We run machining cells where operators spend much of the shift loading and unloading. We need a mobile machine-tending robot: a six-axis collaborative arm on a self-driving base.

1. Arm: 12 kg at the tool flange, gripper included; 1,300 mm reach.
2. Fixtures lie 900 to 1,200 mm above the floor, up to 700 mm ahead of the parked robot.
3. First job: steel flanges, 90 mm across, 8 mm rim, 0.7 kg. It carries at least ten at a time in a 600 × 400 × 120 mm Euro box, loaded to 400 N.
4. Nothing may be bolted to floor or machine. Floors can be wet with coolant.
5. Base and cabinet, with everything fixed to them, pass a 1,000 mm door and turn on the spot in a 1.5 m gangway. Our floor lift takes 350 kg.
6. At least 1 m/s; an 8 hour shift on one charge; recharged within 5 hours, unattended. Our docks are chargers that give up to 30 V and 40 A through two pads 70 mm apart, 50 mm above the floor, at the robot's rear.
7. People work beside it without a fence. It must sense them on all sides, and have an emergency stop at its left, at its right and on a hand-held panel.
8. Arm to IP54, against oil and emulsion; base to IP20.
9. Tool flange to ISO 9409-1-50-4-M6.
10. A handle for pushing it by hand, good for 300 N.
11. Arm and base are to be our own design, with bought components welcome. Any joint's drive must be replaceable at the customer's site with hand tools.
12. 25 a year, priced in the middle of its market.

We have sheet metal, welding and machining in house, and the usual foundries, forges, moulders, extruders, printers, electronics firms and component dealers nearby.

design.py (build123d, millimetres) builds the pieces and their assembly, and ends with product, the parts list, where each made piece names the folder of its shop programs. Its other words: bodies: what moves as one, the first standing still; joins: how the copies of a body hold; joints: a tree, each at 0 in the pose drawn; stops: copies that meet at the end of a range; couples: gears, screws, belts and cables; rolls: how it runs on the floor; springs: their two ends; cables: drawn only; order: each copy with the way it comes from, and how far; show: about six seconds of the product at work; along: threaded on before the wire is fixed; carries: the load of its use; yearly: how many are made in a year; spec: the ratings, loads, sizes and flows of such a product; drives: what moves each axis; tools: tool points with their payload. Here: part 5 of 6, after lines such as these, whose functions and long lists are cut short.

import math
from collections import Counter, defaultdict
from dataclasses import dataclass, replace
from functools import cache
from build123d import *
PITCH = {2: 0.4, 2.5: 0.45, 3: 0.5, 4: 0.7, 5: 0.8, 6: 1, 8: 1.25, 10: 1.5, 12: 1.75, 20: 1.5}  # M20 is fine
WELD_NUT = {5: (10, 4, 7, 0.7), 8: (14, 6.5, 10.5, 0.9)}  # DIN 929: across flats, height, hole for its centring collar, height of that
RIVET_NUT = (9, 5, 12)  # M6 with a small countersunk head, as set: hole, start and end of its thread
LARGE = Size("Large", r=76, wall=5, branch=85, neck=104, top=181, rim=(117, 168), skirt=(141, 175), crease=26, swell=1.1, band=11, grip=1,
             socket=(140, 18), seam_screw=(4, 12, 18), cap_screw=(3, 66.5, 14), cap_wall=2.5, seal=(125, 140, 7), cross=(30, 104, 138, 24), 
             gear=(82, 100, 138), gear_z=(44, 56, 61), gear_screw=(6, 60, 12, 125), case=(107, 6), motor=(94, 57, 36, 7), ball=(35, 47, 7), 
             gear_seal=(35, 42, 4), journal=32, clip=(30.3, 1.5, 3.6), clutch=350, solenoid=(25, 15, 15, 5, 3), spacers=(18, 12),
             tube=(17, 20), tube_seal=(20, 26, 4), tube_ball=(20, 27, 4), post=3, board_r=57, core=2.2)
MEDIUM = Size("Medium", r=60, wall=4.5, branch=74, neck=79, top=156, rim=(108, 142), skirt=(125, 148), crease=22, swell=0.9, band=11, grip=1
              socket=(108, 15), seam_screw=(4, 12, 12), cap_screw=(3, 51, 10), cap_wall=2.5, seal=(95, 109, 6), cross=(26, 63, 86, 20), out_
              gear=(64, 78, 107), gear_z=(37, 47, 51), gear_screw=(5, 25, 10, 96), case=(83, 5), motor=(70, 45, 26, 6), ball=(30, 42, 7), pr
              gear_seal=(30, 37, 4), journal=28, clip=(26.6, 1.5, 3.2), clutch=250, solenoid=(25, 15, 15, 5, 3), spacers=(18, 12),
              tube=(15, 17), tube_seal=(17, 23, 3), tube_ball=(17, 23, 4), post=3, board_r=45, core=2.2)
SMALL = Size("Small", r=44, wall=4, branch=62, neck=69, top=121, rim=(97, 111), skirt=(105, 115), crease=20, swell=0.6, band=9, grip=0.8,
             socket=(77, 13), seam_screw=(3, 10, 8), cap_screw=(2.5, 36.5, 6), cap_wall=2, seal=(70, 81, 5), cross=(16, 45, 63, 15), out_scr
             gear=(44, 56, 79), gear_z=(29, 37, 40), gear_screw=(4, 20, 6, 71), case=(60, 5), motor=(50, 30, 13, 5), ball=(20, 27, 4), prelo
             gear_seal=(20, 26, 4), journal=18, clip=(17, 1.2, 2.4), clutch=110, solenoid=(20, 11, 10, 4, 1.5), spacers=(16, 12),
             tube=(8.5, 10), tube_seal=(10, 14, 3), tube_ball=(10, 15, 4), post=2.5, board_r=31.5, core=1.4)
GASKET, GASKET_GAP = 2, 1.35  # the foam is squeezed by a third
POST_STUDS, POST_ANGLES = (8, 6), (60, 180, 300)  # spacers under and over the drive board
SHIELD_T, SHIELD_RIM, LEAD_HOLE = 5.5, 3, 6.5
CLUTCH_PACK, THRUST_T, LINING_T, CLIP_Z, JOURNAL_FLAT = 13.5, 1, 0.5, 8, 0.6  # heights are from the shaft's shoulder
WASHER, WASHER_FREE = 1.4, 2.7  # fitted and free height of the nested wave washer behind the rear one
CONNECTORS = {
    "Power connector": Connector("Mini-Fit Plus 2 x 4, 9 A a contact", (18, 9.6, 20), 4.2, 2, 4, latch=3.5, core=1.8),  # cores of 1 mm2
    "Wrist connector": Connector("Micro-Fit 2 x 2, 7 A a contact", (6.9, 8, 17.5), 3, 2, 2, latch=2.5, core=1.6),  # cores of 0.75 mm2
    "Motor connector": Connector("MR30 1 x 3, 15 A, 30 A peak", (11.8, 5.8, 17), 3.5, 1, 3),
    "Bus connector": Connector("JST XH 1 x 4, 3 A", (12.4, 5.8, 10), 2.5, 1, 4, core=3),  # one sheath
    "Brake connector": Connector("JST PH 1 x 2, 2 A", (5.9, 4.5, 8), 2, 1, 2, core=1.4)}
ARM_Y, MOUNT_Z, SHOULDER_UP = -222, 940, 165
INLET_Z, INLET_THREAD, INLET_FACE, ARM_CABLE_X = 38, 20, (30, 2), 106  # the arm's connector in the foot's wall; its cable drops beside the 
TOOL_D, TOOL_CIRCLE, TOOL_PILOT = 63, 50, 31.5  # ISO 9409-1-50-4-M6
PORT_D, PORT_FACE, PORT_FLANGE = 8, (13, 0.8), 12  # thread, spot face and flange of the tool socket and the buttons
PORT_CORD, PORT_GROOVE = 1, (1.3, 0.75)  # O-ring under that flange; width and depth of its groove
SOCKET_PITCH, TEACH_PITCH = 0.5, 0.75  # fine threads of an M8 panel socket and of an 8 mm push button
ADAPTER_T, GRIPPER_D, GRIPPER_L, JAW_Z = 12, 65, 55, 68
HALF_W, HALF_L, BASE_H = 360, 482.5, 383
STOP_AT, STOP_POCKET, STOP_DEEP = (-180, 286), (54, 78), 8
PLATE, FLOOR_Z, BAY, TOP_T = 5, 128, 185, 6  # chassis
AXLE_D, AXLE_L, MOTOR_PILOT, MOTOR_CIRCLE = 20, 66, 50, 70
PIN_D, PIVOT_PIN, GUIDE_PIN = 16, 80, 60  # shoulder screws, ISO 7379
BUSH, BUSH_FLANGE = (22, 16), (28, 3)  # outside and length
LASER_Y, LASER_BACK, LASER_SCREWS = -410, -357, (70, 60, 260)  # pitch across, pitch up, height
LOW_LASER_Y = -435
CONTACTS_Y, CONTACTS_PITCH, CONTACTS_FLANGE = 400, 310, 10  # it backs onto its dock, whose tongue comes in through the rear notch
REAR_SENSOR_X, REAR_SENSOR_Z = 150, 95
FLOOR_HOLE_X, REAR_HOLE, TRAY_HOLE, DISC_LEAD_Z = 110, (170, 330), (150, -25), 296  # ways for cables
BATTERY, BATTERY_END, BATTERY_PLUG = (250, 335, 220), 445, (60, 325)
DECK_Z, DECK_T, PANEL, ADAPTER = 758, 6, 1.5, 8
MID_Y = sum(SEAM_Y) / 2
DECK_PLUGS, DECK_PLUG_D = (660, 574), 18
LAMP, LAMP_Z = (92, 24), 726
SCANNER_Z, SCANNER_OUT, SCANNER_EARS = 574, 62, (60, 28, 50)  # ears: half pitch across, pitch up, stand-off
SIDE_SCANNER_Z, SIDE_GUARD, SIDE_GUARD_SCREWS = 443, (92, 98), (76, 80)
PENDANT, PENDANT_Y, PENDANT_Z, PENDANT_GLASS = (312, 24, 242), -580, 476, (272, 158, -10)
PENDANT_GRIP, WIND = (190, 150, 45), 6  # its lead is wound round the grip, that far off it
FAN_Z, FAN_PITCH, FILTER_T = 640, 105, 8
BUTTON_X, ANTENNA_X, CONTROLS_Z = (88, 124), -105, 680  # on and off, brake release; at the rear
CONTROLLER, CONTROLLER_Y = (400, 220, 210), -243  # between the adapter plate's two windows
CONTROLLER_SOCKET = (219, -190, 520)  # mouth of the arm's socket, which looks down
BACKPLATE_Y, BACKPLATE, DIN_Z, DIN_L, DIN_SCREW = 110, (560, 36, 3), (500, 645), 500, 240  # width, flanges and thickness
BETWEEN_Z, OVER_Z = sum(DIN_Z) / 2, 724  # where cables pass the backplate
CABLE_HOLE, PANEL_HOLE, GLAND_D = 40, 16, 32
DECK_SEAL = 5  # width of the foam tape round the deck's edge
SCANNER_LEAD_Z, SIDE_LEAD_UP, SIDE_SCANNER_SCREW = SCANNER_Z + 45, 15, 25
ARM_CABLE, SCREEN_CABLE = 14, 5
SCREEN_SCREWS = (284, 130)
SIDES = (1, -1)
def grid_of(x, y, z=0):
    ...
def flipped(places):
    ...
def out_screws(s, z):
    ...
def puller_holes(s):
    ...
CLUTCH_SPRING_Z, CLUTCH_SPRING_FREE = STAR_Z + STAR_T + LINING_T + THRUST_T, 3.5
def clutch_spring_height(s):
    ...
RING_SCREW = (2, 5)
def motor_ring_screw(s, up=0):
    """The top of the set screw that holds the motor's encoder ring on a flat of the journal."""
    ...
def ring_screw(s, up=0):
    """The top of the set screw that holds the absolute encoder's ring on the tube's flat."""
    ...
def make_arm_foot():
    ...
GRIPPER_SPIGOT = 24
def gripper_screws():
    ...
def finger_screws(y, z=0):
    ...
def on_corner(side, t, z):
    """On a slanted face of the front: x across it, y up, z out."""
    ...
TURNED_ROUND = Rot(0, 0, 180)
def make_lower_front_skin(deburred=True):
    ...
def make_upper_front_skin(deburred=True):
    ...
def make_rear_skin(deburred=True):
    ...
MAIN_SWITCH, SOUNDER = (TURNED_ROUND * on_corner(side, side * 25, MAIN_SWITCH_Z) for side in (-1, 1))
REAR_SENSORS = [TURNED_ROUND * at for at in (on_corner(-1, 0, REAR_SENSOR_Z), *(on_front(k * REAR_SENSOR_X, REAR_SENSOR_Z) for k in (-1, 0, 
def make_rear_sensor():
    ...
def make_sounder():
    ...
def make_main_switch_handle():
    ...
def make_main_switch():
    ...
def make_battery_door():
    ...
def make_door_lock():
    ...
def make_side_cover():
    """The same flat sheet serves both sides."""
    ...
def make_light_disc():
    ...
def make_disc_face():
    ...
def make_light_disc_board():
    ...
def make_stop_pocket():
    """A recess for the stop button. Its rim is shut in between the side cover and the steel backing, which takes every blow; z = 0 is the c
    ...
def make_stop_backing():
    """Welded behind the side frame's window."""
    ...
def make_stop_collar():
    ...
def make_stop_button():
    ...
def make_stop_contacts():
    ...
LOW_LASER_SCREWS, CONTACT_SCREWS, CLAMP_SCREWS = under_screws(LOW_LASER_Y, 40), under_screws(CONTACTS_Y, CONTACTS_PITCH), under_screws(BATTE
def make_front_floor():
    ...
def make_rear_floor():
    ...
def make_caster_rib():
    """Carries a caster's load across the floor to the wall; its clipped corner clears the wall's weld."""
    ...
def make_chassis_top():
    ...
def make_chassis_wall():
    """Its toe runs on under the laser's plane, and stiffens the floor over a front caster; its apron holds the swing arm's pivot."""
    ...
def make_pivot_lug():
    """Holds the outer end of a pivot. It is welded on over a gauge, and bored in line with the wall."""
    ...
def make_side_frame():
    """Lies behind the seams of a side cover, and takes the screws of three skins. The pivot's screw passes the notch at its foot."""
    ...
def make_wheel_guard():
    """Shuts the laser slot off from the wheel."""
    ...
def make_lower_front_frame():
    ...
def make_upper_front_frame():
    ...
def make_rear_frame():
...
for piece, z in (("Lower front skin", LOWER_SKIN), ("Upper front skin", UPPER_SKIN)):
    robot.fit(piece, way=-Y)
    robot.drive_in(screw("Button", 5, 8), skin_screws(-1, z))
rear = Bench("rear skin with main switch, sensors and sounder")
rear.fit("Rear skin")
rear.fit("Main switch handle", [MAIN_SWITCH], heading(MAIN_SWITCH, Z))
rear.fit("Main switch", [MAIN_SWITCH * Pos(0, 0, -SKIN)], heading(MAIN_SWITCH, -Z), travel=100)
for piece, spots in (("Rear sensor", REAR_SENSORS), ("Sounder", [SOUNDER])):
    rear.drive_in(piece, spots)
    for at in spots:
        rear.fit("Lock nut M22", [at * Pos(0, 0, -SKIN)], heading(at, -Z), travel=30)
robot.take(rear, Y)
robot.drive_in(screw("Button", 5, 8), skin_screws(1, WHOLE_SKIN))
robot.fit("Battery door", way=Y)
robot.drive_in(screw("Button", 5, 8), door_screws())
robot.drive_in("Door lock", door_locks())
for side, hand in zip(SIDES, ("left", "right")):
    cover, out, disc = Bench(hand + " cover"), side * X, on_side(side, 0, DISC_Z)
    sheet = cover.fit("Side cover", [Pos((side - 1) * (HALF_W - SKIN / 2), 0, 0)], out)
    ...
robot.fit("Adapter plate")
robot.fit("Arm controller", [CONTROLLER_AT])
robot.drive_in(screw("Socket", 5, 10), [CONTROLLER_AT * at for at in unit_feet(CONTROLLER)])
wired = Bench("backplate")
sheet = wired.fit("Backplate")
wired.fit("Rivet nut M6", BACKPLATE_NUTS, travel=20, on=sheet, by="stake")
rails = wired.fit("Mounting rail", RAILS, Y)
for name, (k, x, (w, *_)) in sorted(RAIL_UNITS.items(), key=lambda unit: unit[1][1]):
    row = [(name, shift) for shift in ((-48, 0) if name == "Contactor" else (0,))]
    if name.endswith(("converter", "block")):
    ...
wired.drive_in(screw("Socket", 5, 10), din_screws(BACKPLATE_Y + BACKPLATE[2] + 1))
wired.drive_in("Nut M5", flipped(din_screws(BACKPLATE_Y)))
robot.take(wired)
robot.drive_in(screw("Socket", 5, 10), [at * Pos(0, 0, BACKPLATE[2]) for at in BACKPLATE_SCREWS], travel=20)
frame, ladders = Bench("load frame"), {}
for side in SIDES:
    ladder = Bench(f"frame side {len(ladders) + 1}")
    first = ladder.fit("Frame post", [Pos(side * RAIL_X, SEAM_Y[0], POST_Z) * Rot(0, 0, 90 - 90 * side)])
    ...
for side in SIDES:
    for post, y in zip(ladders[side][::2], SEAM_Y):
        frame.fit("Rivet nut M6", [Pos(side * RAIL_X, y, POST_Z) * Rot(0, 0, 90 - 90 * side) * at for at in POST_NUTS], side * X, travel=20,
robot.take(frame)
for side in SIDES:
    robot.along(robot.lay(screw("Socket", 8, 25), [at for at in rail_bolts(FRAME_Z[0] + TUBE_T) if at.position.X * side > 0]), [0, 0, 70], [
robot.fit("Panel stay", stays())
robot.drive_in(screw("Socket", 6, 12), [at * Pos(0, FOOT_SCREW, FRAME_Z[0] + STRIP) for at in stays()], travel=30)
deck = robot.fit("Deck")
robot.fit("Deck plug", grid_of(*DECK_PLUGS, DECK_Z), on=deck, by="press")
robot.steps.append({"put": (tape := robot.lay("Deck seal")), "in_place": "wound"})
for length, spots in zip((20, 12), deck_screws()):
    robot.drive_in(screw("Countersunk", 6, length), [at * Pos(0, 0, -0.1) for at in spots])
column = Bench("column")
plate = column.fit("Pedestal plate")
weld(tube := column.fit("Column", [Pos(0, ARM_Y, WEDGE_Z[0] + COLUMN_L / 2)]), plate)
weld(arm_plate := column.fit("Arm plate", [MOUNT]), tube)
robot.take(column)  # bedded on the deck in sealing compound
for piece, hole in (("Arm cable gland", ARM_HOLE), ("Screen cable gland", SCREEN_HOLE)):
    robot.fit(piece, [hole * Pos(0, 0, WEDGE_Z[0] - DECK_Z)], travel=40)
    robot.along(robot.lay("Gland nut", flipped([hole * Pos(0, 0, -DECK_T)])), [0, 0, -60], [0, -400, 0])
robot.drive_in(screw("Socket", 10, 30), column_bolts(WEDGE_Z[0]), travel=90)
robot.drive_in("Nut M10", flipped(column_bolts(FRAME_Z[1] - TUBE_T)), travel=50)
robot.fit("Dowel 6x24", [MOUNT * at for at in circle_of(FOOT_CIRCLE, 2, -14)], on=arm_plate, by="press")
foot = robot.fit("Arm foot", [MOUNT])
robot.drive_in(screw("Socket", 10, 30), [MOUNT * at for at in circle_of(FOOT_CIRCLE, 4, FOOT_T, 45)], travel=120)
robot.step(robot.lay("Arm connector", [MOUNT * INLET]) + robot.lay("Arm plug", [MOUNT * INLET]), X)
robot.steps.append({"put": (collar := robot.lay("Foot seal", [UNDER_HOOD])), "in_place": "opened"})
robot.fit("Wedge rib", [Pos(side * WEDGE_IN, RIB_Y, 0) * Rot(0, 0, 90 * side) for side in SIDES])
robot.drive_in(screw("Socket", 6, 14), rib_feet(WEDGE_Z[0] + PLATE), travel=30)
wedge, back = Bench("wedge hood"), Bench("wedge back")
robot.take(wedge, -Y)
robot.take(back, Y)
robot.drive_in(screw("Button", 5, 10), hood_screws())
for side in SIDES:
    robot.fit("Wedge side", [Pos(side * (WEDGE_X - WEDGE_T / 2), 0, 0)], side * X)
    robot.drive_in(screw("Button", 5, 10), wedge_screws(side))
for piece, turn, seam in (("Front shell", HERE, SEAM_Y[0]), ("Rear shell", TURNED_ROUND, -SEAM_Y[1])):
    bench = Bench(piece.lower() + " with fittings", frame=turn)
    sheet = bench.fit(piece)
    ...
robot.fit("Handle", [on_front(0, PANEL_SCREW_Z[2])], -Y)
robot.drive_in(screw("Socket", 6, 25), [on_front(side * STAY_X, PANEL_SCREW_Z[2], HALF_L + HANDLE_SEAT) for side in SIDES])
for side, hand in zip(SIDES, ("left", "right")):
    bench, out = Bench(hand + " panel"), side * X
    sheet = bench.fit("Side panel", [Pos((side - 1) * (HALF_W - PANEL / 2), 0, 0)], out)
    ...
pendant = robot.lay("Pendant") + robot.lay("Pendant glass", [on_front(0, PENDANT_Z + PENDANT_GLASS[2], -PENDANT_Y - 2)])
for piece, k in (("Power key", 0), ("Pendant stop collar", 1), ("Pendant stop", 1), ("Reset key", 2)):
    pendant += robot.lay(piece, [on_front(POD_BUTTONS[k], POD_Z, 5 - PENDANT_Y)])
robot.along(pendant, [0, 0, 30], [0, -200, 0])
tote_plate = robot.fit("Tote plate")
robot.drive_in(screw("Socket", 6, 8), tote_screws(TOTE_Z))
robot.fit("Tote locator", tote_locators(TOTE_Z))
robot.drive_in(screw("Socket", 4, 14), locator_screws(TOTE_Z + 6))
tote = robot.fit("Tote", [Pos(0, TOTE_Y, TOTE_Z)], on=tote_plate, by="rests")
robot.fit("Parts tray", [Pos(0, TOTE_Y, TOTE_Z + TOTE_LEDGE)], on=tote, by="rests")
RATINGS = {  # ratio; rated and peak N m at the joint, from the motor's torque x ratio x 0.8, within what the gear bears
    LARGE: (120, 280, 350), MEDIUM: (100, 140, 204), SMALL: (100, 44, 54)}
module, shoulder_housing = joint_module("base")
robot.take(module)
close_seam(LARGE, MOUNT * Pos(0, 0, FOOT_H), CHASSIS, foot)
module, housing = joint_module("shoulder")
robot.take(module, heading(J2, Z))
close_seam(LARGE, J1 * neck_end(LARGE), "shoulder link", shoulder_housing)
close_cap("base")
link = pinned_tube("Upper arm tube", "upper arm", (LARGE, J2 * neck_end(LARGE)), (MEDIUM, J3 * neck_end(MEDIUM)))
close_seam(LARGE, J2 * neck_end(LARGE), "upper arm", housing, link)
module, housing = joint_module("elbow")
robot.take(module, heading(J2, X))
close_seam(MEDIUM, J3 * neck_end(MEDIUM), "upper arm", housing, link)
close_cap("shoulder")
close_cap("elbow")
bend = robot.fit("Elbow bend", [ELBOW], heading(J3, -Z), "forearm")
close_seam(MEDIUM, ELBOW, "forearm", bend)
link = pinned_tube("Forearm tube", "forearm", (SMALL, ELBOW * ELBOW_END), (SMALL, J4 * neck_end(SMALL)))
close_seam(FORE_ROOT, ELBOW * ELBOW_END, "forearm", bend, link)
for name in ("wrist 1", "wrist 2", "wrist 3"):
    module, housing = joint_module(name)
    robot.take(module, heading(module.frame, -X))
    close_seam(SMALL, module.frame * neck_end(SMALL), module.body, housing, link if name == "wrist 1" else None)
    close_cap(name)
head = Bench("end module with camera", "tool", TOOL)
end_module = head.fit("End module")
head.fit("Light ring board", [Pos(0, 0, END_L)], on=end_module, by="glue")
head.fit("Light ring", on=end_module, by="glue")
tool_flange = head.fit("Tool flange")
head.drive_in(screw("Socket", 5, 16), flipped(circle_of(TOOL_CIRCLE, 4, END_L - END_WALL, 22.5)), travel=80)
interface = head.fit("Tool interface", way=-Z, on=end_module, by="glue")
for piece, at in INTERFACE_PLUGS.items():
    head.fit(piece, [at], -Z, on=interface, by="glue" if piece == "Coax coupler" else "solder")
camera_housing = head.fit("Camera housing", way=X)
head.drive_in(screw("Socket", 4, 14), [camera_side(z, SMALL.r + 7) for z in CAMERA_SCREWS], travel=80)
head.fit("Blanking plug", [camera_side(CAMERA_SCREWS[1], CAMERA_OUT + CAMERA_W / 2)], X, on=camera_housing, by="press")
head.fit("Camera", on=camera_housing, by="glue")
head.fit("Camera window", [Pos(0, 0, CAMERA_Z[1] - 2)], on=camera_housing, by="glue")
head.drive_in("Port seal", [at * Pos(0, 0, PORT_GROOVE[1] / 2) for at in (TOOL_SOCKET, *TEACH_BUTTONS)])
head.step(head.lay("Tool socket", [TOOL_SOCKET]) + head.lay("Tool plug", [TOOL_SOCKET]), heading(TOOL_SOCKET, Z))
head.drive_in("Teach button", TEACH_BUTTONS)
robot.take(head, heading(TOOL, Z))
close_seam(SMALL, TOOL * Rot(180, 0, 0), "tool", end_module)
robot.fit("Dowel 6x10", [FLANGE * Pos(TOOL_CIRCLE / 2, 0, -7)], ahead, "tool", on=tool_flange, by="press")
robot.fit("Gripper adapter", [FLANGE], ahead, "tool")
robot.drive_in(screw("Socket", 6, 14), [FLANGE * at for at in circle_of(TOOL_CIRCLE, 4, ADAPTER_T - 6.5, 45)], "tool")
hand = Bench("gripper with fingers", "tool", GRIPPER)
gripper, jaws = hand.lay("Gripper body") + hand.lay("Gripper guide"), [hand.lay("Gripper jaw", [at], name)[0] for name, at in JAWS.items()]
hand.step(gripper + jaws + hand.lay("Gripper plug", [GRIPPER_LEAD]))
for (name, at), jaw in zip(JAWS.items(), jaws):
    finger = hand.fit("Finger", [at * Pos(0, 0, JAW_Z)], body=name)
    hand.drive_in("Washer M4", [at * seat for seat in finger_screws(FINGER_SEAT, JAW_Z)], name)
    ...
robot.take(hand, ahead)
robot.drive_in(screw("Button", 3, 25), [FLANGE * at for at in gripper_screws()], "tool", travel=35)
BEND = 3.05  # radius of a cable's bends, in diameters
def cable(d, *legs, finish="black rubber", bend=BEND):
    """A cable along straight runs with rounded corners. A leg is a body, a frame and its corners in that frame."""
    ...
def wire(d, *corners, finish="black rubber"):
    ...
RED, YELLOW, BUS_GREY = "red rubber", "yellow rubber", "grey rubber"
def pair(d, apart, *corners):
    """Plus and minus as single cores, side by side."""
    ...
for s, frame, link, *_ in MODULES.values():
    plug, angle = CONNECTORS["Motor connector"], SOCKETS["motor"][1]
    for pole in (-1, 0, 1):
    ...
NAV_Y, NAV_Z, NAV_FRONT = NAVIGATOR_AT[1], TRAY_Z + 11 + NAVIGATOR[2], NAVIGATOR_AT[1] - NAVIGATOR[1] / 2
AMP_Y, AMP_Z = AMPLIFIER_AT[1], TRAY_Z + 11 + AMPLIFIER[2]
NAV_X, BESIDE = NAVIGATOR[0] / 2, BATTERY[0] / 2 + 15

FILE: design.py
wire(4, (50, NAV_FRONT, 200), (75, -215, 200), (75, -215, 155), (FLOOR_HOLE_X, LOW_LASER_Y, 155), (FLOOR_HOLE_X, LOW_LASER_Y, 100), (30, LOW_LASER_Y, 100))
hole_x, hole_y = REAR_HOLE
pair(5, (4, 4, 4), (68, CONTACTS_Y, 95), (hole_x, CONTACTS_Y, 95), (hole_x, hole_y, 95), (hole_x, hole_y, 205), (195, 200, 205), (195, -90, 205), (NAV_X - 2, -90, 205))
for a, b in zip(REAR_SENSORS, REAR_SENSORS[1:]):
    wire(3, point(a, 4, 0, -16), point(a, 4, 0, -30), point(b, -4, 0, -30), point(b, -4, 0, -16), finish=BUS_GREY)
last = REAR_SENSORS[-1]
wire(3, point(last, 4, 0, -16), point(last, 4, 0, -30), (-hole_x, 410, REAR_SENSOR_Z), (-hole_x, hole_y, REAR_SENSOR_Z), (-hole_x, hole_y, 205), (-195, 200, 205), (-195, -90, 205), (-NAV_X, -90, 205), finish=BUS_GREY)
wire(3, point(SOUNDER, 0, 0, -16), point(SOUNDER, 0, 0, -130), (-195, 290, 270), (-195, 200, 215), (-195, -90, 215), (-NAV_X, -90, 215))
for side, hand in zip(SIDES, ("left", "right")):
    pair(4.5, (5, 0, 0), (side * 58, NAV_Y, NAV_Z), (side * 58, NAV_Y, 278), (side * 58, AMP_Y, 278), (side * 58, AMP_Y, AMP_Z))
    wire(4, (side * 30, NAV_Y, NAV_Z), (side * 30, NAV_Y, 290), (side * 80, AMP_Y, 290), (side * 80, AMP_Y, AMP_Z), finish=BUS_GREY)  # speed command
    cable(12, (CHASSIS, HERE, (side * 135, AMP_Y, AMP_Z), (side * 135, AMP_Y, 295), (side * TRAY_HOLE[0], TRAY_HOLE[1], 295)), (hand + " swing arm", HERE, (side * TRAY_HOLE[0], TRAY_HOLE[1], 131.3)))
    wire(3, (side * 44, NAV_Y, NAV_Z), (side * 44, NAV_Y, 312), (side * 60, NAV_Y - 16, 312), (side * 235, NAV_Y - 16, 312), (side * 320, 0, DISC_LEAD_Z), (side * HALF_W, 0, DISC_LEAD_Z))


# in the cabinet
def terminal(name, up, dx=0, y=150):
    """On the top (1) or the bottom (-1) of a unit on the rails."""
    k, x, (_, h, _) = RAIL_UNITS[name]
    return -x + dx, y, DIN_Z[k] + up * h / 2


def jumper(d, a, b, z, finish="black rubber"):
    wire(d, a, (*a[:2], z), (*b[:2], z), b, finish=finish)


def over_backplate(name, dx):
    x, y, z = terminal(name, 1, dx)
    return (x, 40, 680), (x, 40, OVER_Z), (x, y, OVER_Z), (x, y, z)


def into_face(name, dx, dz=0):
    k, x, (_, _, d) = RAIL_UNITS[name]
    return (-x + dx, 290, DIN_Z[k] + dz), (-x + dx, BACKPLATE_Y + BACKPLATE[2] + d, DIN_Z[k] + dz)


UNDER_Z, RISER_Y, CONTROLLER_PLUGS = 415, 46, CONTROLLER_Y + CONTROLLER[1] / 2 + 8
fuse, safety = terminal("Fuse holder", 1), terminal("Safety controller", -1, -50)
minus, plus = terminal("Arm converter", 1, 35), terminal("Arm converter", 1, -35)
wire(10, (74, NAV_Y, NAV_Z), (74, NAV_Y, 358), (120, RISER_Y, 358), (120, RISER_Y, BETWEEN_Z + 2), (*fuse[:2], BETWEEN_Z + 2), fuse, finish=RED)
wire(8, (-74, NAV_Y, NAV_Z), (-74, NAV_Y, 345), (minus[0], RISER_Y, 345), (minus[0], RISER_Y, BETWEEN_Z + 8), (*minus[:2], BETWEEN_Z + 8), minus)
wire(5, (-20, NAV_Y, NAV_Z), (-20, NAV_Y, 360), (safety[0], RISER_Y, 360), (safety[0], RISER_Y, BETWEEN_Z), (*safety[:2], BETWEEN_Z), safety, finish=BUS_GREY)
for side in SIDES:
    enable, z = terminal("Safety controller", -1, 5 + 45 * side), BETWEEN_Z - 10
    wire(4, enable, (*enable[:2], z), (side * 110, AMP_Y, z), (side * 110, AMP_Y, AMP_Z), finish=YELLOW)  # safe torque off
    x, z = side * 155, STOP_AT[1]
    wire(5, (side * (HALF_W - STOP_DEEP - 48), *STOP_AT), (side * 270, *STOP_AT), (side * 245, -110, z), (x, -110, z), (x, -110, 362), (x, RISER_Y, 362), (x, RISER_Y, 660),
         *over_backplate("Safety controller", 44 * side), finish=YELLOW)  # stop button
wire(5, (-5, LASER_BACK, LASER_SCREWS[2]), (-5, -290, LASER_SCREWS[2]), (-140, -170, 352), (-140, RISER_Y, 352), (-140, RISER_Y, 645), *over_backplate("Safety controller", -37), finish=YELLOW)
jumper(8, terminal("Fuse holder", -1), terminal("Contactor", -1, 48), UNDER_Z, RED)
jumper(8, terminal("Contactor", 1, 52, 170), terminal("Contactor", 1, -4, 170), BETWEEN_Z, RED)
jumper(8, terminal("Contactor", -1, 0, 160), terminal("Arm converter", -1, 30, 160), UNDER_Z, RED)
pair(5, (8, 0, 0), plus, (*plus[:2], BETWEEN_Z + 8), (plus[0], CONTROLLER_PLUGS, BETWEEN_Z + 8))
logic = terminal("Terminal block", 1, 0, 145)
wire(6, logic, (*logic[:2], BETWEEN_Z), (logic[0], CONTROLLER_PLUGS, BETWEEN_Z))
wire(4, minus[:1] + (175, minus[2]), (minus[0], 175, BETWEEN_Z), (minus[0], 240, BETWEEN_Z), (160, 240, BETWEEN_Z), (160, 190, BETWEEN_Z), terminal("Control converter", -1, -10, 190))
jumper(4, terminal("Fuse holder", 1, 25, 160), terminal("Control converter", -1, -15, 160), BETWEEN_Z - 6)
wire(4, terminal("Control converter", -1, 20, 135), terminal("Terminal block", 1, 15, 135))
jumper(4, terminal("Terminal block", 1, -30, 130), terminal("Router", -1, 0, 130), BETWEEN_Z - 12)
jumper(4, terminal("Router", 1, 0, 165), terminal("Safety controller", 1, 45, 165), 720)
jumper(4, terminal("Safety controller", 1, -45, 165), terminal("PLC", 1, 60, 165), 720)
for dx in (0, 48):
    coil = terminal("Contactor", 1, dx, 130)
    wire(3, coil, (*coil[:2], terminal("Safety controller", -1)[2]))
x, y, z = CONTROLLER_SOCKET
loop = x + 2 * BEND * ARM_CABLE + 1  # a drip loop
wire(ARM_CABLE, (x, y, z), (x, y, z - 60), (loop, y, z - 60), (loop, y, 655), (ARM_CABLE_X, ARM_Y, 655), (ARM_CABLE_X, ARM_Y, MOUNT_Z + INLET_Z - ARM_PLUG_DROP))
wire(5, (-40, CONTROLLER_PLUGS, BETWEEN_Z), (-40, -90, BETWEEN_Z), (-40, -90, 680), *over_backplate("Safety controller", -30))
wide, high, first = PENDANT_GRIP[0] / 2 + WIND, PENDANT_GRIP[1] / 2 + WIND, PENDANT_Y + PENDANT[1] + 4
hank = [(i * wide, first + 2.25 * k, PENDANT_Z + j * high) for k, (i, j) in enumerate(4 * ((-1, 1), (1, 1), (1, -1), (-1, -1)))]  # 2.7 m, to carry the pendant round the robot
behind = first + PENDANT_GRIP[2] + 1
wire(6, (-wide, first, PENDANT_Z), *hank, (-wide, behind, PENDANT_Z), (0, behind, PENDANT_Z), (0, CONTROLLER_Y - CONTROLLER[1] / 2, PENDANT_Z))
screen_hole = tuple(SCREEN_HOLE.position)[:2]
wire(SCREEN_CABLE, point(SCREEN_AT, screen_hole[0], -55, -42), (*screen_hole, 803), (*screen_hole, 680), *over_backplate("PLC", 40))
for x, lane in zip(BUTTON_X, (-88, -94)):  # on and off, and brake release
    wire(4, (-x, HALF_L - PANEL - 45, CONTROLS_Z), (-x, 300, CONTROLS_Z), (lane, 240, 704), (lane, 180, 704), (lane, 135, OVER_Z - 4), (lane, 75, OVER_Z - 4), (lane, 75, 310), (lane, NAV_Y + 30, 310), (lane, NAV_Y + 30, NAV_Z - 8))
for dx in (-4, 4):
    wire(3, (dx - ANTENNA_X, HALF_L - 16, CONTROLS_Z), (dx - ANTENNA_X, 400, CONTROLS_Z), *into_face("Router", dx, 20))
wire(3, (0, HALF_L - PANEL - FILTER_T - 25, FAN_Z), (0, 400, FAN_Z), *into_face("Terminal block", 0))
for turn in (HERE, TURNED_ROUND):
    corner = turn * on_corner(1, 0, SCANNER_LEAD_Z)
    wire(6, point(corner, 0, 0, 18), point(corner, 0, 0, -70), *([point(corner, 0, 61, -70), *over_backplate("Safety controller", 15)] if turn is HERE else into_face("Safety controller", 0)))
    for side in SIDES:
        lamp = turn * on_corner(side, 0, LAMP_Z)
        way = over_backplate("PLC", 25 * side - 15) if turn is HERE else into_face("PLC", -30 * side, 20)
        wire(3, point(lamp, 0, 0, -PANEL - 12), point(lamp, 0, 0, -45), point(lamp, 0, -36, -45), *way)
for side in SIDES:
    z = SIDE_SCANNER_Z + SIDE_LEAD_UP
    wire(6, (side * (HALF_W + 2), MID_Y, z), (side * 295, MID_Y, z), (side * 295, MID_Y, 680), *over_backplate("Safety controller", 8 + 22 * side))


# ---------------------------------------------------------------- materials and bought parts
ARM_GREY, CAP_GREY, WHITE, GREY, DARK, BLACK = "#948e88 paint", "#45474a plastic", "#f3f1ee paint", "#8b8e90 paint", "#55565a paint", "#1c1c1e paint"
STEEL, SHEET, ALUMINIUM, CAST = "mild steel S235", "steel DC01", "aluminium 6061-T6", "aluminium A356"
pieces = {}


def made(material, finish, *names, **more):
    for name in names:
        pieces[name] = {"folder": name.lower().replace(" ", "_"), "material": material, "finish": finish, **more}


def bought(what, parts, **more):
    """parts: the grams and the finish of each piece of one bought unit."""
    for name, (grams, finish) in parts.items():
        pieces[name] = {"bought": what, "grams": grams, "finish": finish, **more}


def threads(piece, spots, m, depth, male=False, pitch=None):
    pieces[piece].setdefault("threads", []).extend({"male": male, "d": m, "pitch": pitch or PITCH[m], "from": point(at, 0, 0, 0), "to": point(at, 0, 0, -depth)} for at in spots)


JOINT_PARTS = {  # gear size, its average torque, the tilting moment that its bearing takes; motor; rotor and tube bearings; grams of stator, rotor, reducer
    LARGE: (32, 281, 580, "750 W 3.2 Nm", (6807, 6704), 950, 260, 3300), MEDIUM: (25, 140, 156, "550 W 1.8 Nm", (6806, 6703), 430, 110, 1480),
    SMALL: (17, 51, 64, "170 W 0.55 Nm", (6704, 6700), 115, 36, 620)}
for s, (gear_size, average, tilting, rating, bearings, stator_g, rotor_g, gear_g) in JOINT_PARTS.items():
    n = s.name + " "
    made(CAST, ARM_GREY, n + "housing")
    made("PA12", CAP_GREY, n + "cap")
    made("foam", "black rubber", n + "cap gasket")  # closed-cell NBR, which bears cutting oil and emulsion
    made("rubber NBR", "black rubber", n + "seam ring")
    made(ALUMINIUM, "aluminium", n + "output flange", n + "motor case", n + "end shield")
    made("steel C45", "steel", n + "rotor shaft")
    made("stainless steel 304", "stainless steel", n + "brake star", n + "thrust washer", n + "cable plate", n + "cable tube")
    made("FR4", "green plastic", n + "drive board")
    bought(f"frameless servo motor {s.motor[0]} x {s.motor[2]}, 48 V {rating}", {n + "stator": (stator_g, "copper"), n + "rotor": (rotor_g, "blackened steel")})
    shares = {"circular spline": 0.27, "output bearing": 0.34, "output ring": 0.23, "flexspline": 0.04, "wave generator": 0.12}
    bought(f"high-torque strain wave reducer size {gear_size}, {RATINGS[s][0]}:1, {average} Nm average, with crossed roller output bearing for {tilting} Nm",
           {n + part: (round(share * gear_g), "steel") for part, share in shares.items()}, material="steel")
    threads(n + "output ring", flipped(out_screws(s, s.out)), s.out_screw[0], s.cross[3] - 4)
    threads(n + "wave generator", puller_holes(s), s.gear_screw[0], s.gear_z[2] - 1 - s.gear_z[0])
    for piece, number, (bore, outside, width) in zip(("bearing", "tube bearing"), bearings, (s.ball, s.tube_ball)):
        bought(f"ball bearing {number}-2RZ, {bore} x {outside} x {width}, for the {s.name.lower()} joint's {piece}",
               {f"{n}{piece} inner ring": (bore * width / 35, "steel"), f"{n}{piece} outer ring": (outside * width / 28, "steel")}, material="steel")
    for piece, (bore, outside, width) in (("lip seal", s.seal), ("gear seal", s.gear_seal), ("tube seal", s.tube_seal)):
        bought(f"radial shaft lip seal {bore} x {outside} x {width} NBR", {n + piece: (round(outside * (outside - bore) * width / 500, 1), "black rubber")}, material="rubber NBR")
    long, wide, high, pin, watts = s.solenoid
    bought(f"pin brake solenoid {long} x {wide} x {high}, 24 V {watts} W continuous, with return spring, size {gear_size}",
           {n + "brake solenoid": (round(long * wide * high / 190), "blue plastic"), n + "brake pin": (round(pin ** 2 * long / 260, 1), "steel")})
    bought(f"friction lining washer {s.journal} x {2 * s.lining_r:g} x {LINING_T}, dry, coefficient 0.3", {n + "friction washer": (s.journal / 60, "#5a4a3c plastic")}, material="phenolic laminate")
    bought(f"nested wave spring washer for a shaft of {s.journal}, {CLUTCH_SPRING_FREE} high when free, {s.clutch} N at {clutch_spring_height(s):g}",
           {n + "clutch spring": (s.journal / 16, "blackened steel")}, material="spring steel")
    bought(f"circlip DIN 471 {s.journal} x {s.clip[1]}", {n + "retaining ring": (round(s.journal * s.clip[1] * s.clip[2] / 48, 1), "blackened steel")}, material="spring steel", flexible=True)
    bought(f"nested bearing preload wave washer for a bore of {s.ball[1]}, {WASHER_FREE} high when free, {s.preload} N at {WASHER}",
           {n + "wave washer": (s.ball[1] / 20, "blackened steel")}, material="spring steel")
    bought(f"rubber cable bush {s.tube[1]}", {n + "cable bush": (s.tube[1] / 40, "black rubber")}, material="rubber NBR")
    bought(f"magnetic incremental encoder ring with index mark, bore {s.journal}", {n + "motor encoder ring": (s.journal // 2, "blackened steel")}, material="steel")
    threads(n + "motor encoder ring", [motor_ring_screw(s, 1.5)], RING_SCREW[0], RING_SCREW[1] + 0.8)
    bought(f"magnetic absolute encoder ring, bore {s.tube[1]}", {n + "joint encoder ring": (s.tube[1], "blackened steel")}, material="steel")
    threads(n + "joint encoder ring", [ring_screw(s, 0.8)], RING_SCREW[0], RING_SCREW[1] + 0.4)
    for post, length, stud in zip((n + "board post", n + "plate post"), s.spacers, POST_STUDS):
        bought(f"hexagon spacer M{s.post} x {length}, stud {stud}", {post: (s.post / 2, "brass")}, material="brass")
        threads(post, [HERE], s.post, stud, male=True)
        threads(post, [Pos(0, 0, length)], s.post, 7)
for name, plug in CONNECTORS.items():
    bought(f"board header with keyed plug, {plug.what}", {name: (round(math.prod(plug.size) / 600, 1), "#f0ead8 plastic")})
bought("MMCX coaxial plug and jack, 50 ohm, in a self-adhesive clip", {"Coax coupler": (1.5, "brass")})
bought(f"rubber cable bush {LEAD_HOLE}", {"Lead bush": (0.1, "black rubber")}, material="rubber NBR")
bought("magnetic encoder read head 3.3 V, with quadrature, index and serial outputs, surface mounted", {"Encoder reader": (0.15, "black plastic")})
made(CAST, ARM_GREY, "Upper arm tube", "Forearm tube", "Elbow bend")
made(ALUMINIUM, "aluminium", "Arm foot", "Tool flange", "Gripper adapter", "Swing arm", "Pivot sleeve", "Wheel hub", "Spring post", "Adapter plate")
made(ALUMINIUM, "#b9c2cc paint", "End module")
made("acrylic", "#dff5e8 plastic", "Light ring")
made("acrylic", "#f6efe8 plastic", "Light disc")
made("acrylic", "clear", "Camera window")
made("FR4", "white plastic", "Light ring board", "Light disc board")
made("PA12", "#b4bfd4 plastic", "Camera housing")
made("PA12", "#474a68 plastic", "Finger")
made("PA12", "#f3f1ee plastic", "Scanner guard", "Side guard")
made("PA12", "#2b2b2d plastic", "Pendant hanger", "Stop pocket", "Tote locator")
made("stainless steel 303", "stainless steel", "Finger tip")
made("spring steel", "blackened steel", "Wheel spring")
made(STEEL, "zinc steel", "End washer", "Battery clamp", "Panel stay", "Wedge rib")
made(STEEL, BLACK, "Chassis wall", "Electronics tray", "Front floor", "Rear floor", "Laser post", "Chassis top", "Side frame", "Wheel guard", "Lower front frame", "Upper front frame", "Rear frame", "Battery guide", "Pivot lug",
     "Caster rib", "Stop backing")
made(STEEL, "#a9a8a6 paint", "Frame post", "Bottom rail", "Top rail", "Cross rail", "Middle strap", "Pedestal plate", "Column", "Arm plate")
made(SHEET, GREY, "Lower front skin", "Upper front skin", "Rear skin", "Battery door")
made(SHEET, DARK, "Side cover", "Disc face")
made(SHEET, WHITE, "Front shell", "Rear shell", "Service hatch", "Side panel", "Wedge hood", "Wedge back", "Wedge side", "Lap strip")
made(STEEL, WHITE, "Front lug", "Back lug")
made(ALUMINIUM, "#a9a6a3 paint", "Deck")
made("aluminium 5052-H32", "aluminium", "Tote plate")
made("galvanised steel DX51D", "zinc steel", "Backplate")
made("plywood", "#6f6357 paint", "Parts tray")

bought("swivel caster 80, polyurethane wheel, 150 kg", {"Caster plate": (300, "zinc steel"), "Caster fork": (520, "zinc steel"), "Caster wheel": (300, "dark grey plastic")})
bought("planetary gear motor 24 V 400 W 25:1 with brake and encoder", {"Gear motor": (5600, "black paint"), "Gear motor shaft": (400, "steel")})
threads("Gear motor", motor_screws(0), 6, 14)
threads("Gear motor shaft", [Pos(0, 0, AXLE_L)], 8, 19)
bought("polyurethane tyre 200 x 50 x 160, for bonding", {"Tyre": (900, "#b3202a rubber")}, material="polyurethane")
bought("flanged sintered bronze bush {} x {} x {}".format(PIN_D, *BUSH), {"Pivot bush": (24, "bronze")}, material="bronze")
for length in (PIVOT_PIN, GUIDE_PIN):
    bought(f"shoulder screw ISO 7379, {PIN_D} x {length}, M12, hardened and ground", {f"Shoulder screw {PIN_D}x{length}": (50 + 1.6 * length, "blackened steel")}, material="steel")
    threads(f"Shoulder screw {PIN_D}x{length}", [HERE], 12, 18, male=True)
bought("safety laser scanner 24 V 8 W, 240 degrees", {"Main laser": (1200, "black plastic")})
threads("Main laser", laser_screws(LASER_BACK), 5, 9)
bought("laser range scanner 24 V 4 W", {"Low laser": (250, "black plastic")})
bought("charging contact block 30 V 40 A", {"Charging contacts": (600, "black plastic")})
for piece, spots in (("Low laser", LOW_LASER_SCREWS), ("Charging contacts", CONTACT_SCREWS)):
    threads(piece, [at * Pos(0, 0, -PLATE) for at in spots], 5, 9)
bought("navigation controller 24 V 40 W with power distribution, on and off relay, charge relay and fuses", {"Navigation controller": (3200, "aluminium")})
bought("servo amplifier 24 V 25 A, 60 A peak, with CAN, safe torque off and safe brake output", {"Wheel amplifier": (700, "black paint")})
bought("LiFePO4 battery pack 25.6 V 150 Ah, 100 A, 200 A for 10 s, with protection circuit, fuse and thermistor", {"Battery": (31000, "dark grey plastic")})
threads("Battery", battery_screws(BATTERY_END), 6, 12)
bought("keyed screw lock M5", {"Door lock": (12, "chrome")})
threads("Door lock", [HERE], 5, 8, male=True)
bought("emergency stop button 22 mm", {"Stop collar": (25, "#f2b200 plastic"), "Stop button": (15, "#d81e1e plastic")})
bought("stop switch contact block, 2 NC, 24 V 6 A", {"Stop contacts": (40, "black plastic")})
bought("lockable handle for the battery isolator", {"Main switch handle": (45, "#d81e1e plastic")})
bought("battery isolator switch 48 V 200 A", {"Main switch": (260, "black plastic")})
bought("push button 22 mm", {"Push button": (15, "dark grey plastic")})
bought("push button contact block, 2 NO, 24 V 6 A", {"Push button contacts": (40, "black plastic")})
bought("puck antenna 2.4 and 5 GHz with two leads", {"Antenna": (90, "black plastic")})
bought("lock nut M22 x 1.5 for the antenna", {"Antenna nut": (10, "nickel")}, material="brass")
bought("time-of-flight distance sensor 24 V 0.5 W, 60 degrees, for a 22 mm hole, with CAN in and out", {"Rear sensor": (25, "black plastic")})
bought("sounder 24 V 1 W, 85 dB, for a 22 mm hole", {"Sounder": (20, "black plastic")})
bought("lock nut M22 x 1.5", {"Lock nut M22": (10, "nickel")}, material="brass")
threads("Sounder", [HERE], 22, 16, male=True, pitch=1.5)
for outside, inside, deep in (("Rear sensor", "Lock nut M22", 6), ("Stop collar", "Stop contacts", 16), ("Main switch handle", "Main switch", 16), ("Push button", "Push button contacts", 16),
                              ("Antenna", "Antenna nut", 6)):
    threads(outside, [HERE], 22, 16, male=True, pitch=1.5)
    threads(inside, [HERE], 22, deep, pitch=1.5)
bought("rubber strain relief grommet 16, for a cable of 6", {"Panel bush": (1, "black rubber")}, material="rubber NBR")
bought(f"rubber blanking plug {DECK_PLUG_D}", {"Deck plug": (1.5, "#c9c6c2 rubber")}, material="rubber NBR")
bought("rubber blanking plug 8", {"Blanking plug": (0.3, "grey rubber")}, material="rubber NBR")
bought("blind rivet nut M6, small countersunk head, grip 0.5 to 3", {"Rivet nut M6": (3, "zinc steel")}, material="steel", set=True)
threads("Rivet nut M6", [Pos(0, 0, -RIVET_NUT[1])], 6, RIVET_NUT[2] - RIVET_NUT[1])
for m, (_, high, _, collar) in WELD_NUT.items():
    bought(f"hexagon weld nut M{m}, DIN 929", {f"Weld nut M{m}": (round(m ** 3 / 100, 1), "black paint")}, material="steel")
    threads(f"Weld nut M{m}", [Pos(0, 0, high - collar)], m, high)
bought("rubber grommet 40", {"Grommet": (6, "black rubber")}, material="rubber NBR")
for piece, d in (("Arm cable gland", ARM_CABLE), ("Screen cable gland", SCREEN_CABLE)):
    bought(f"split cable gland M{GLAND_D} x 1.5, IP66, long thread, with flat seal and NBR insert for a cable of {d}", {piece: (35, "grey plastic")}, material="PA6")
    threads(piece, [HERE], GLAND_D, GLAND_THREAD, male=True, pitch=1.5)
bought(f"lock nut M{GLAND_D} x 1.5", {"Gland nut": (6, "grey plastic")}, material="PA6")
threads("Gland nut", [Pos(0, 0, GLAND_NUT)], GLAND_D, GLAND_NUT, pitch=1.5)
bought("V-ring seal VA 150, NBR", {"Foot seal": (28, "black rubber")}, material="rubber NBR")

bought(f"self-adhesive closed-cell NBR foam tape {DECK_SEAL} x {GASKET}", {"Deck seal": (5, "#c9c6c2 rubber")}, material="foam")
bought("filter mat G3, 220 x 110, in a self-adhesive clip frame", {"Inlet filter": (45, "white plastic")})
bought("filter mat G3 in a frame, for a fan of 120", {"Fan filter": (30, "white plastic")})
bought("robot controller with separate supplies, 24 V for its logic and 48 V 1500 W for the drives, with brake chopper", {"Arm controller": (14000, "dark grey paint")})
bought("quick-mounting end bracket, with rail clip", {"End bracket": (15, "grey plastic")})
bought("top hat mounting rail 35 x 7.5", {"Mounting rail": (170, "zinc steel")}, material="steel")
for name, what, grams, finish in (
        ("PLC", "PLC 24 V 10 W", 600, "black plastic"), ("Safety controller", "safety controller 24 V 8 W", 450, "#d81e1e plastic"),
        ("Router", "industrial wireless router 24 V 6 W", 450, "aluminium"), ("Control converter", "DC converter 24 V to 24 V 240 W", 900, "aluminium"),
        ("Arm converter", "DC converter 24 V to 48 V 1500 W", 2400, "aluminium"), ("Contactor", "safety contactor 80 A, coil 24 V 3 W", 520, "grey plastic"),
        ("Fuse holder", "fuse holder with fuses 80 A and 15 A", 300, "white plastic"), ("Terminal block", "terminal block 24 V 32 A", 250, "grey plastic")):
    bought(what + ", with rail clip", {name: (grams, finish)})
bought("hybrid connector 48 V 40 A with signal and coaxial contacts: socket M20, whose insert unclips to the inside, and angled plug, IP67", {"Arm connector": (45, "nickel"), "Arm plug": (120, "nickel")})
threads("Arm connector", [HERE], INLET_THREAD, 12, male=True)
bought("touchscreen panel 9 inch 24 V 20 W", {"Touchscreen": (1500, "#222224 plastic"), "Touchscreen glass": (200, "#dfe4f5 plastic"), "Touchscreen light": (0.2, "white plastic")})
threads("Touchscreen", flipped(grid_of(*SCREEN_SCREWS)), 3, 4.8)
bought("LED status lamp 24 V 1 W", {"Status lamp": (35, "#e9e6ea plastic")})
bought("safety laser scanner 24 V 5 W, 270 degrees", {"Safety scanner": (950, "#f0b000 paint"), "Scanner display": (10, "black plastic"), "Scanner head": (340, "black plastic")})
bought("mounting bracket for the safety scanner", {"Scanner bracket": (280, "black paint")}, material="aluminium")
threads("Scanner bracket", scanner_screws(SCANNER_EARS[2]), 5, 12)
bought("side laser scanner 24 V 4 W", {"Side scanner": (250, "black plastic")})
threads("Side scanner", flipped(side_scanner_screws()), 3, 6)
bought("fan 120 mm 24 V 4 W with guard", {"Fan": (180, "black plastic")})
threads("Fan", grid_of(FAN_PITCH, FAN_PITCH), 4, 25)
bought("bow handle 326, polyamide", {"Handle": (260, "#b4b5b7 plastic")}, material="PA6-GF30")
bought("teach pendant 24 V 12 W with emergency stop", {"Pendant": (1400, "#2b2b2d plastic"), "Pendant glass": (250, "#a9bdec plastic"), "Power key": (3, "white plastic"),
                                                      "Reset key": (3, "#1f6fd8 plastic"), "Pendant stop collar": (8, "#f2c200 plastic"), "Pendant stop": (12, "#d81e1e plastic")})
bought("Euro box 600 x 400 x 120", {"Tote": (1400, "#171819 plastic")}, material="PP", prop=True)
bought("colour camera 5 megapixel with coaxial data link, lens and ring light, 24 V 4 W", {"Camera": (130, "black plastic")})
bought("potted tool interface board with DC converter 48 V to 24 V 50 W", {"Tool interface": (16, "black plastic")})
bought(f"M8 tool socket 24 V 1.5 A, pitch {SOCKET_PITCH} in the panel, with keyed angled plug", {"Tool socket": (8, "nickel"), "Tool plug": (10, "black plastic")})
bought(f"sealed push button M8 x {TEACH_PITCH}, 24 V", {"Teach button": (3, "grey plastic")})
for piece, pitch in (("Tool socket", SOCKET_PITCH), ("Teach button", TEACH_PITCH)):
    threads(piece, [HERE], PORT_D, 9, male=True, pitch=pitch)
bought(f"O-ring {PORT_D} x {PORT_CORD}, NBR", {"Port seal": (0.03, "black rubber")}, material="rubber NBR")
bought("parallel gripper with servo motor, holding brake, rack and pinion, 24 V 1 A, 140 N", {"Gripper body": (520, "#f0f0f5 plastic"), "Gripper guide": (90, "#2a2c38 paint"), "Gripper jaw": (22, "blackened steel"),
       "Gripper plug": (3, "black plastic")})
threads("Gripper body", [Pos(0, 0, -ADAPTER_T) * at * Pos(0, 0, (GRIPPER_SPIGOT - TOOL_D) / 2) for at in gripper_screws()], 3, 8)
threads("Gripper jaw", finger_screws(12, JAW_Z), 4, 8)
STANDARDS = {"Socket": "ISO4762", "Button": "ISO7380", "Countersunk": "ISO10642", "Set": "ISO4026", "Nut": "ISO4032", "Dowel": "ISO2338", "Washer": "ISO7089", "Clinch": "CLINCH"}
for name in places:
    if name.split()[0] in STANDARDS:
        pieces[name] = {"bought": f"{STANDARDS[name.split()[0]]} {name.split()[-1]}"}
pieces["Tapping screw"] = {"bought": "TAPPING 3.5x9.5"}
for name in (screw("Button", 6, 8), screw("Button", 6, 16), screw("Button", 5, 10), screw("Socket", 6, 8), screw("Socket", 6, 25), screw("Button", 3, 25)):
    pieces[name]["finish"] = "stainless steel"
OVER_TRAY = {"base": -80.8, "shoulder": -27, "elbow": 57, "wrist 1": -6, "wrist 2": 6, "wrist 3": 3.8}

if __name__ == "__main__":
    assembly = Compound(children=[
        *[at * make_chassis_wall() for at in places["Chassis wall"]],  # Chassis wall
        *[at * make_electronics_tray() for at in places["Electronics tray"]],  # Electronics tray
        *[at * make_front_floor() for at in places["Front floor"]],  # Front floor
        *[at * make_rear_floor() for at in places["Rear floor"]],  # Rear floor
        *[at * make_caster_rib() for at in places["Caster rib"]],  # Caster rib
        *[at * make_battery_guide() for at in places["Battery guide"]],  # Battery guide
        *[at * make_laser_post() for at in places["Laser post"]],  # Laser post
        *[at * make_chassis_top() for at in places["Chassis top"]],  # Chassis top
        *[at * make_wheel_guard() for at in places["Wheel guard"]],  # Wheel guard
        *[at * make_side_frame() for at in places["Side frame"]],  # Side frame
        *[at * make_stop_backing() for at in places["Stop backing"]],  # Stop backing
        *[at * make_lower_front_frame() for at in places["Lower front frame"]],  # Lower front frame
        *[at * make_upper_front_frame() for at in places["Upper front frame"]],  # Upper front frame
        *[at * make_rear_frame() for at in places["Rear frame"]],  # Rear frame
        *[at * make_pivot_lug() for at in places["Pivot lug"]],  # Pivot lug
        *[at * make_weld_nut(8) for at in places["Weld nut M8"]],  # Weld nut M8
        *[at * make_weld_nut(5) for at in places["Weld nut M5"]],  # Weld nut M5
        *[at * make_grommet() for at in places["Grommet"]],  # Grommet
        *[at * make_caster_plate() for at in places["Caster plate"]],  # Caster plate
        *[at * make_caster_fork() for at in places["Caster fork"]],  # Caster fork
        *[at * make_caster_wheel() for at in places["Caster wheel"]],  # Caster wheel
        *[at * make_socket_screw(8, 16) for at in places["Socket screw M8x16"]],  # Socket screw M8x16
        *[at * make_swing_arm() for at in places["Swing arm"]],  # Swing arm
        *[at * make_pivot_sleeve() for at in places["Pivot sleeve"]],  # Pivot sleeve
        *[at * make_pivot_bush() for at in places["Pivot bush"]],  # Pivot bush
        *[at * make_socket_screw(5, 30) for at in places["Socket screw M5x30"]],  # Socket screw M5x30
        *[at * make_gear_motor() for at in places["Gear motor"]],  # Gear motor
        *[at * make_gear_motor_shaft() for at in places["Gear motor shaft"]],  # Gear motor shaft
        *[at * make_socket_screw(6, 30) for at in places["Socket screw M6x30"]],  # Socket screw M6x30
        *[at * make_wheel_spring() for at in places["Wheel spring"]],  # Wheel spring
        *[at * make_spring_post() for at in places["Spring post"]],  # Spring post
        *[at * make_shoulder_screw(80) for at in places["Shoulder screw 16x80"]],  # Shoulder screw 16x80
        *[at * make_shoulder_screw(60) for at in places["Shoulder screw 16x60"]],  # Shoulder screw 16x60
        *[at * make_nut(12) for at in places["Nut M12"]],  # Nut M12
        *[at * make_wheel_hub() for at in places["Wheel hub"]],  # Wheel hub
        *[at * make_tyre() for at in places["Tyre"]],  # Tyre
        *[at * make_end_washer() for at in places["End washer"]],  # End washer
        *[at * make_socket_screw(8, 20) for at in places["Socket screw M8x20"]],  # Socket screw M8x20
        *[at * make_countersunk_screw(6, 20) for at in places["Countersunk screw M6x20"]],  # Countersunk screw M6x20
        *[at * make_low_laser() for at in places["Low laser"]],  # Low laser
        *[at * make_charging_contacts() for at in places["Charging contacts"]],  # Charging contacts
        *[at * make_socket_screw(5, 12) for at in places["Socket screw M5x12"]],  # Socket screw M5x12
        *[at * make_main_laser() for at in places["Main laser"]],  # Main laser
        *[at * make_navigation_controller() for at in places["Navigation controller"]],  # Navigation controller
        *[at * make_wheel_amplifier() for at in places["Wheel amplifier"]],  # Wheel amplifier
        *[at * make_battery() for at in places["Battery"]],  # Battery
        *[at * make_battery_clamp() for at in places["Battery clamp"]],  # Battery clamp
        *[at * make_socket_screw(6, 12) for at in places["Socket screw M6x12"]],  # Socket screw M6x12
        *[at * make_socket_screw(5, 8) for at in places["Socket screw M5x8"]],  # Socket screw M5x8
        *[at * make_lower_front_skin() for at in places["Lower front skin"]],  # Lower front skin
        *[at * make_button_screw(5, 8) for at in places["Button screw M5x8"]],  # Button screw M5x8
        *[at * make_upper_front_skin() for at in places["Upper front skin"]],  # Upper front skin
        *[at * make_rear_skin() for at in places["Rear skin"]],  # Rear skin
        *[at * make_main_switch_handle() for at in places["Main switch handle"]],  # Main switch handle
        *[at * make_main_switch() for at in places["Main switch"]],  # Main switch
        *[at * make_rear_sensor() for at in places["Rear sensor"]],  # Rear sensor
        *[at * make_sounder() for at in places["Sounder"]],  # Sounder
        *[at * make_lock_nut() for at in places["Lock nut M22"]],  # Lock nut M22
        *[at * make_battery_door() for at in places["Battery door"]],  # Battery door
        *[at * make_door_lock() for at in places["Door lock"]],  # Door lock
        *[at * make_side_cover() for at in places["Side cover"]],  # Side cover
        *[at * make_light_disc() for at in places["Light disc"]],  # Light disc
        *[at * make_light_disc_board() for at in places["Light disc board"]],  # Light disc board
        *[at * make_disc_face() for at in places["Disc face"]],  # Disc face
        *[at * make_button_screw(3, 8) for at in places["Button screw M3x8"]],  # Button screw M3x8
        *[at * make_stop_pocket() for at in places["Stop pocket"]],  # Stop pocket
        *[at * make_stop_collar() for at in places["Stop collar"]],  # Stop collar
        *[at * make_stop_button() for at in places["Stop button"]],  # Stop button
        *[at * make_stop_contacts() for at in places["Stop contacts"]],  # Stop contacts
        *[at * make_adapter_plate() for at in places["Adapter plate"]],  # Adapter plate
        *[at * make_arm_controller() for at in places["Arm controller"]],  # Arm controller
        *[at * make_socket_screw(5, 10) for at in places["Socket screw M5x10"]],  # Socket screw M5x10
        *[at * make_backplate() for at in places["Backplate"]],  # Backplate
        *[at * make_mounting_rail() for at in places["Mounting rail"]],  # Mounting rail
        *[at * make_end_bracket() for at in places["End bracket"]],  # End bracket
        *[at * make_rail_unit("Terminal block") for at in places["Terminal block"]],  # Terminal block
        *[at * make_rail_unit("Control converter") for at in places["Control converter"]],  # Control converter
        *[at * make_rail_unit("Router") for at in places["Router"]],  # Router
        *[at * make_rail_unit("Fuse holder") for at in places["Fuse holder"]],  # Fuse holder
        *[at * make_rail_unit("Safety controller") for at in places["Safety controller"]],  # Safety controller
        *[at * make_rail_unit("Contactor") for at in places["Contactor"]],  # Contactor
        *[at * make_rail_unit("PLC") for at in places["PLC"]],  # PLC
        *[at * make_rail_unit("Arm converter") for at in places["Arm converter"]],  # Arm converter
        *[at * make_nut(5) for at in places["Nut M5"]],  # Nut M5
        *[at * make_frame_post() for at in places["Frame post"]],  # Frame post
        *[at * make_bottom_rail() for at in places["Bottom rail"]],  # Bottom rail
        *[at * make_top_rail() for at in places["Top rail"]],  # Top rail
        *[at * make_middle_strap() for at in places["Middle strap"]],  # Middle strap
        *[at * make_cross_rail() for at in places["Cross rail"]],  # Cross rail
        *[at * make_rivet_nut() for at in places["Rivet nut M6"]],  # Rivet nut M6
        *[at * make_socket_screw(8, 25) for at in places["Socket screw M8x25"]],  # Socket screw M8x25
        *[at * make_panel_stay() for at in places["Panel stay"]],  # Panel stay
        *[at * make_deck() for at in places["Deck"]],  # Deck
        *[at * make_deck_plug() for at in places["Deck plug"]],  # Deck plug
        *[at * make_deck_seal() for at in places["Deck seal"]],  # Deck seal
        *[at * make_countersunk_screw(6, 12) for at in places["Countersunk screw M6x12"]],  # Countersunk screw M6x12
        *[at * make_pedestal_plate() for at in places["Pedestal plate"]],  # Pedestal plate
        *[at * make_column() for at in places["Column"]],  # Column
        *[at * make_arm_plate() for at in places["Arm plate"]],  # Arm plate
        *[at * make_cable_gland(ARM_CABLE) for at in places["Arm cable gland"]],  # Arm cable gland
        *[at * make_cable_gland(SCREEN_CABLE) for at in places["Screen cable gland"]],  # Screen cable gland
        *[at * make_gland_nut() for at in places["Gland nut"]],  # Gland nut

        *[at * make_socket_screw(10, 30) for at in places["Socket screw M10x30"]],  # Socket screw M10x30
        *[at * make_nut(10) for at in places["Nut M10"]],  # Nut M10
        *[at * make_dowel(6, 24) for at in places["Dowel 6x24"]],  # Dowel 6x24
        *[at * make_arm_foot() for at in places["Arm foot"]],  # Arm foot
        *[at * make_arm_connector() for at in places["Arm connector"]],  # Arm connector
        *[at * make_arm_plug() for at in places["Arm plug"]],  # Arm plug
        *[at * make_foot_seal() for at in places["Foot seal"]],  # Foot seal
        *[at * make_wedge_rib() for at in places["Wedge rib"]],  # Wedge rib
        *[at * make_socket_screw(6, 14) for at in places["Socket screw M6x14"]],  # Socket screw M6x14
        *[at * make_wedge_hood() for at in places["Wedge hood"]],  # Wedge hood
        *[at * make_lap_strip() for at in places["Lap strip"]],  # Lap strip
        *[at * make_front_lug() for at in places["Front lug"]],  # Front lug
        *[at * make_wedge_back() for at in places["Wedge back"]],  # Wedge back
        *[at * make_back_lug() for at in places["Back lug"]],  # Back lug
        *[at * make_touchscreen() for at in places["Touchscreen"]],  # Touchscreen
        *[at * make_touchscreen_glass() for at in places["Touchscreen glass"]],  # Touchscreen glass
        *[at * make_touchscreen_light() for at in places["Touchscreen light"]],  # Touchscreen light
        *[at * make_button_screw(3, 6) for at in places["Button screw M3x6"]],  # Button screw M3x6
        *[at * make_button_screw(5, 10) for at in places["Button screw M5x10"]],  # Button screw M5x10
        *[at * make_wedge_side() for at in places["Wedge side"]],  # Wedge side
        *[at * make_front_shell() for at in places["Front shell"]],  # Front shell
        *[at * make_status_lamp() for at in places["Status lamp"]],  # Status lamp
        *[at * make_panel_bush() for at in places["Panel bush"]],  # Panel bush
        *[at * make_scanner_guard() for at in places["Scanner guard"]],  # Scanner guard
        *[at * make_scanner_bracket() for at in places["Scanner bracket"]],  # Scanner bracket
        *[at * make_button_screw(5, 16) for at in places["Button screw M5x16"]],  # Button screw M5x16
        *[at * make_safety_scanner() for at in places["Safety scanner"]],  # Safety scanner
        *[at * make_scanner_display() for at in places["Scanner display"]],  # Scanner display
        *[at * make_scanner_head() for at in places["Scanner head"]],  # Scanner head
        *[at * make_socket_screw(5, 16) for at in places["Socket screw M5x16"]],  # Socket screw M5x16
        *[at * make_pendant_hanger() for at in places["Pendant hanger"]],  # Pendant hanger
        *[at * make_button_screw(6, 16) for at in places["Button screw M6x16"]],  # Button screw M6x16
        *[at * make_button_screw(6, 8) for at in places["Button screw M6x8"]],  # Button screw M6x8
        *[at * make_rear_shell() for at in places["Rear shell"]],  # Rear shell
        *[at * make_fan() for at in places["Fan"]],  # Fan
        *[at * make_fan_filter() for at in places["Fan filter"]],  # Fan filter
        *[at * make_button_screw(4, 20) for at in places["Button screw M4x20"]],  # Button screw M4x20
        *[at * make_push_button() for at in places["Push button"]],  # Push button
        *[at * make_push_button_contacts() for at in places["Push button contacts"]],  # Push button contacts
        *[at * make_antenna() for at in places["Antenna"]],  # Antenna
        *[at * make_antenna_nut() for at in places["Antenna nut"]],  # Antenna nut
        *[at * make_clinch_nut() for at in places["Clinch nut M4"]],  # Clinch nut M4
        *[at * make_service_hatch() for at in places["Service hatch"]],  # Service hatch
        *[at * make_inlet_filter() for at in places["Inlet filter"]],  # Inlet filter
        *[at * make_button_screw(4, 8) for at in places["Button screw M4x8"]],  # Button screw M4x8
        *[at * make_handle() for at in places["Handle"]],  # Handle
        *[at * make_socket_screw(6, 25) for at in places["Socket screw M6x25"]],  # Socket screw M6x25
        *[at * make_side_panel() for at in places["Side panel"]],  # Side panel
        *[at * make_side_scanner() for at in places["Side scanner"]],  # Side scanner
        *[at * make_side_guard() for at in places["Side guard"]],  # Side guard
        *[at * make_tapping_screw() for at in places["Tapping screw"]],  # Tapping screw
        *[at * make_pendant() for at in places["Pendant"]],  # Pendant
        *[at * make_pendant_glass() for at in places["Pendant glass"]],  # Pendant glass
        *[at * make_power_key() for at in places["Power key"]],  # Power key
        *[at * make_pendant_stop_collar() for at in places["Pendant stop collar"]],  # Pendant stop collar
        *[at * make_pendant_stop() for at in places["Pendant stop"]],  # Pendant stop
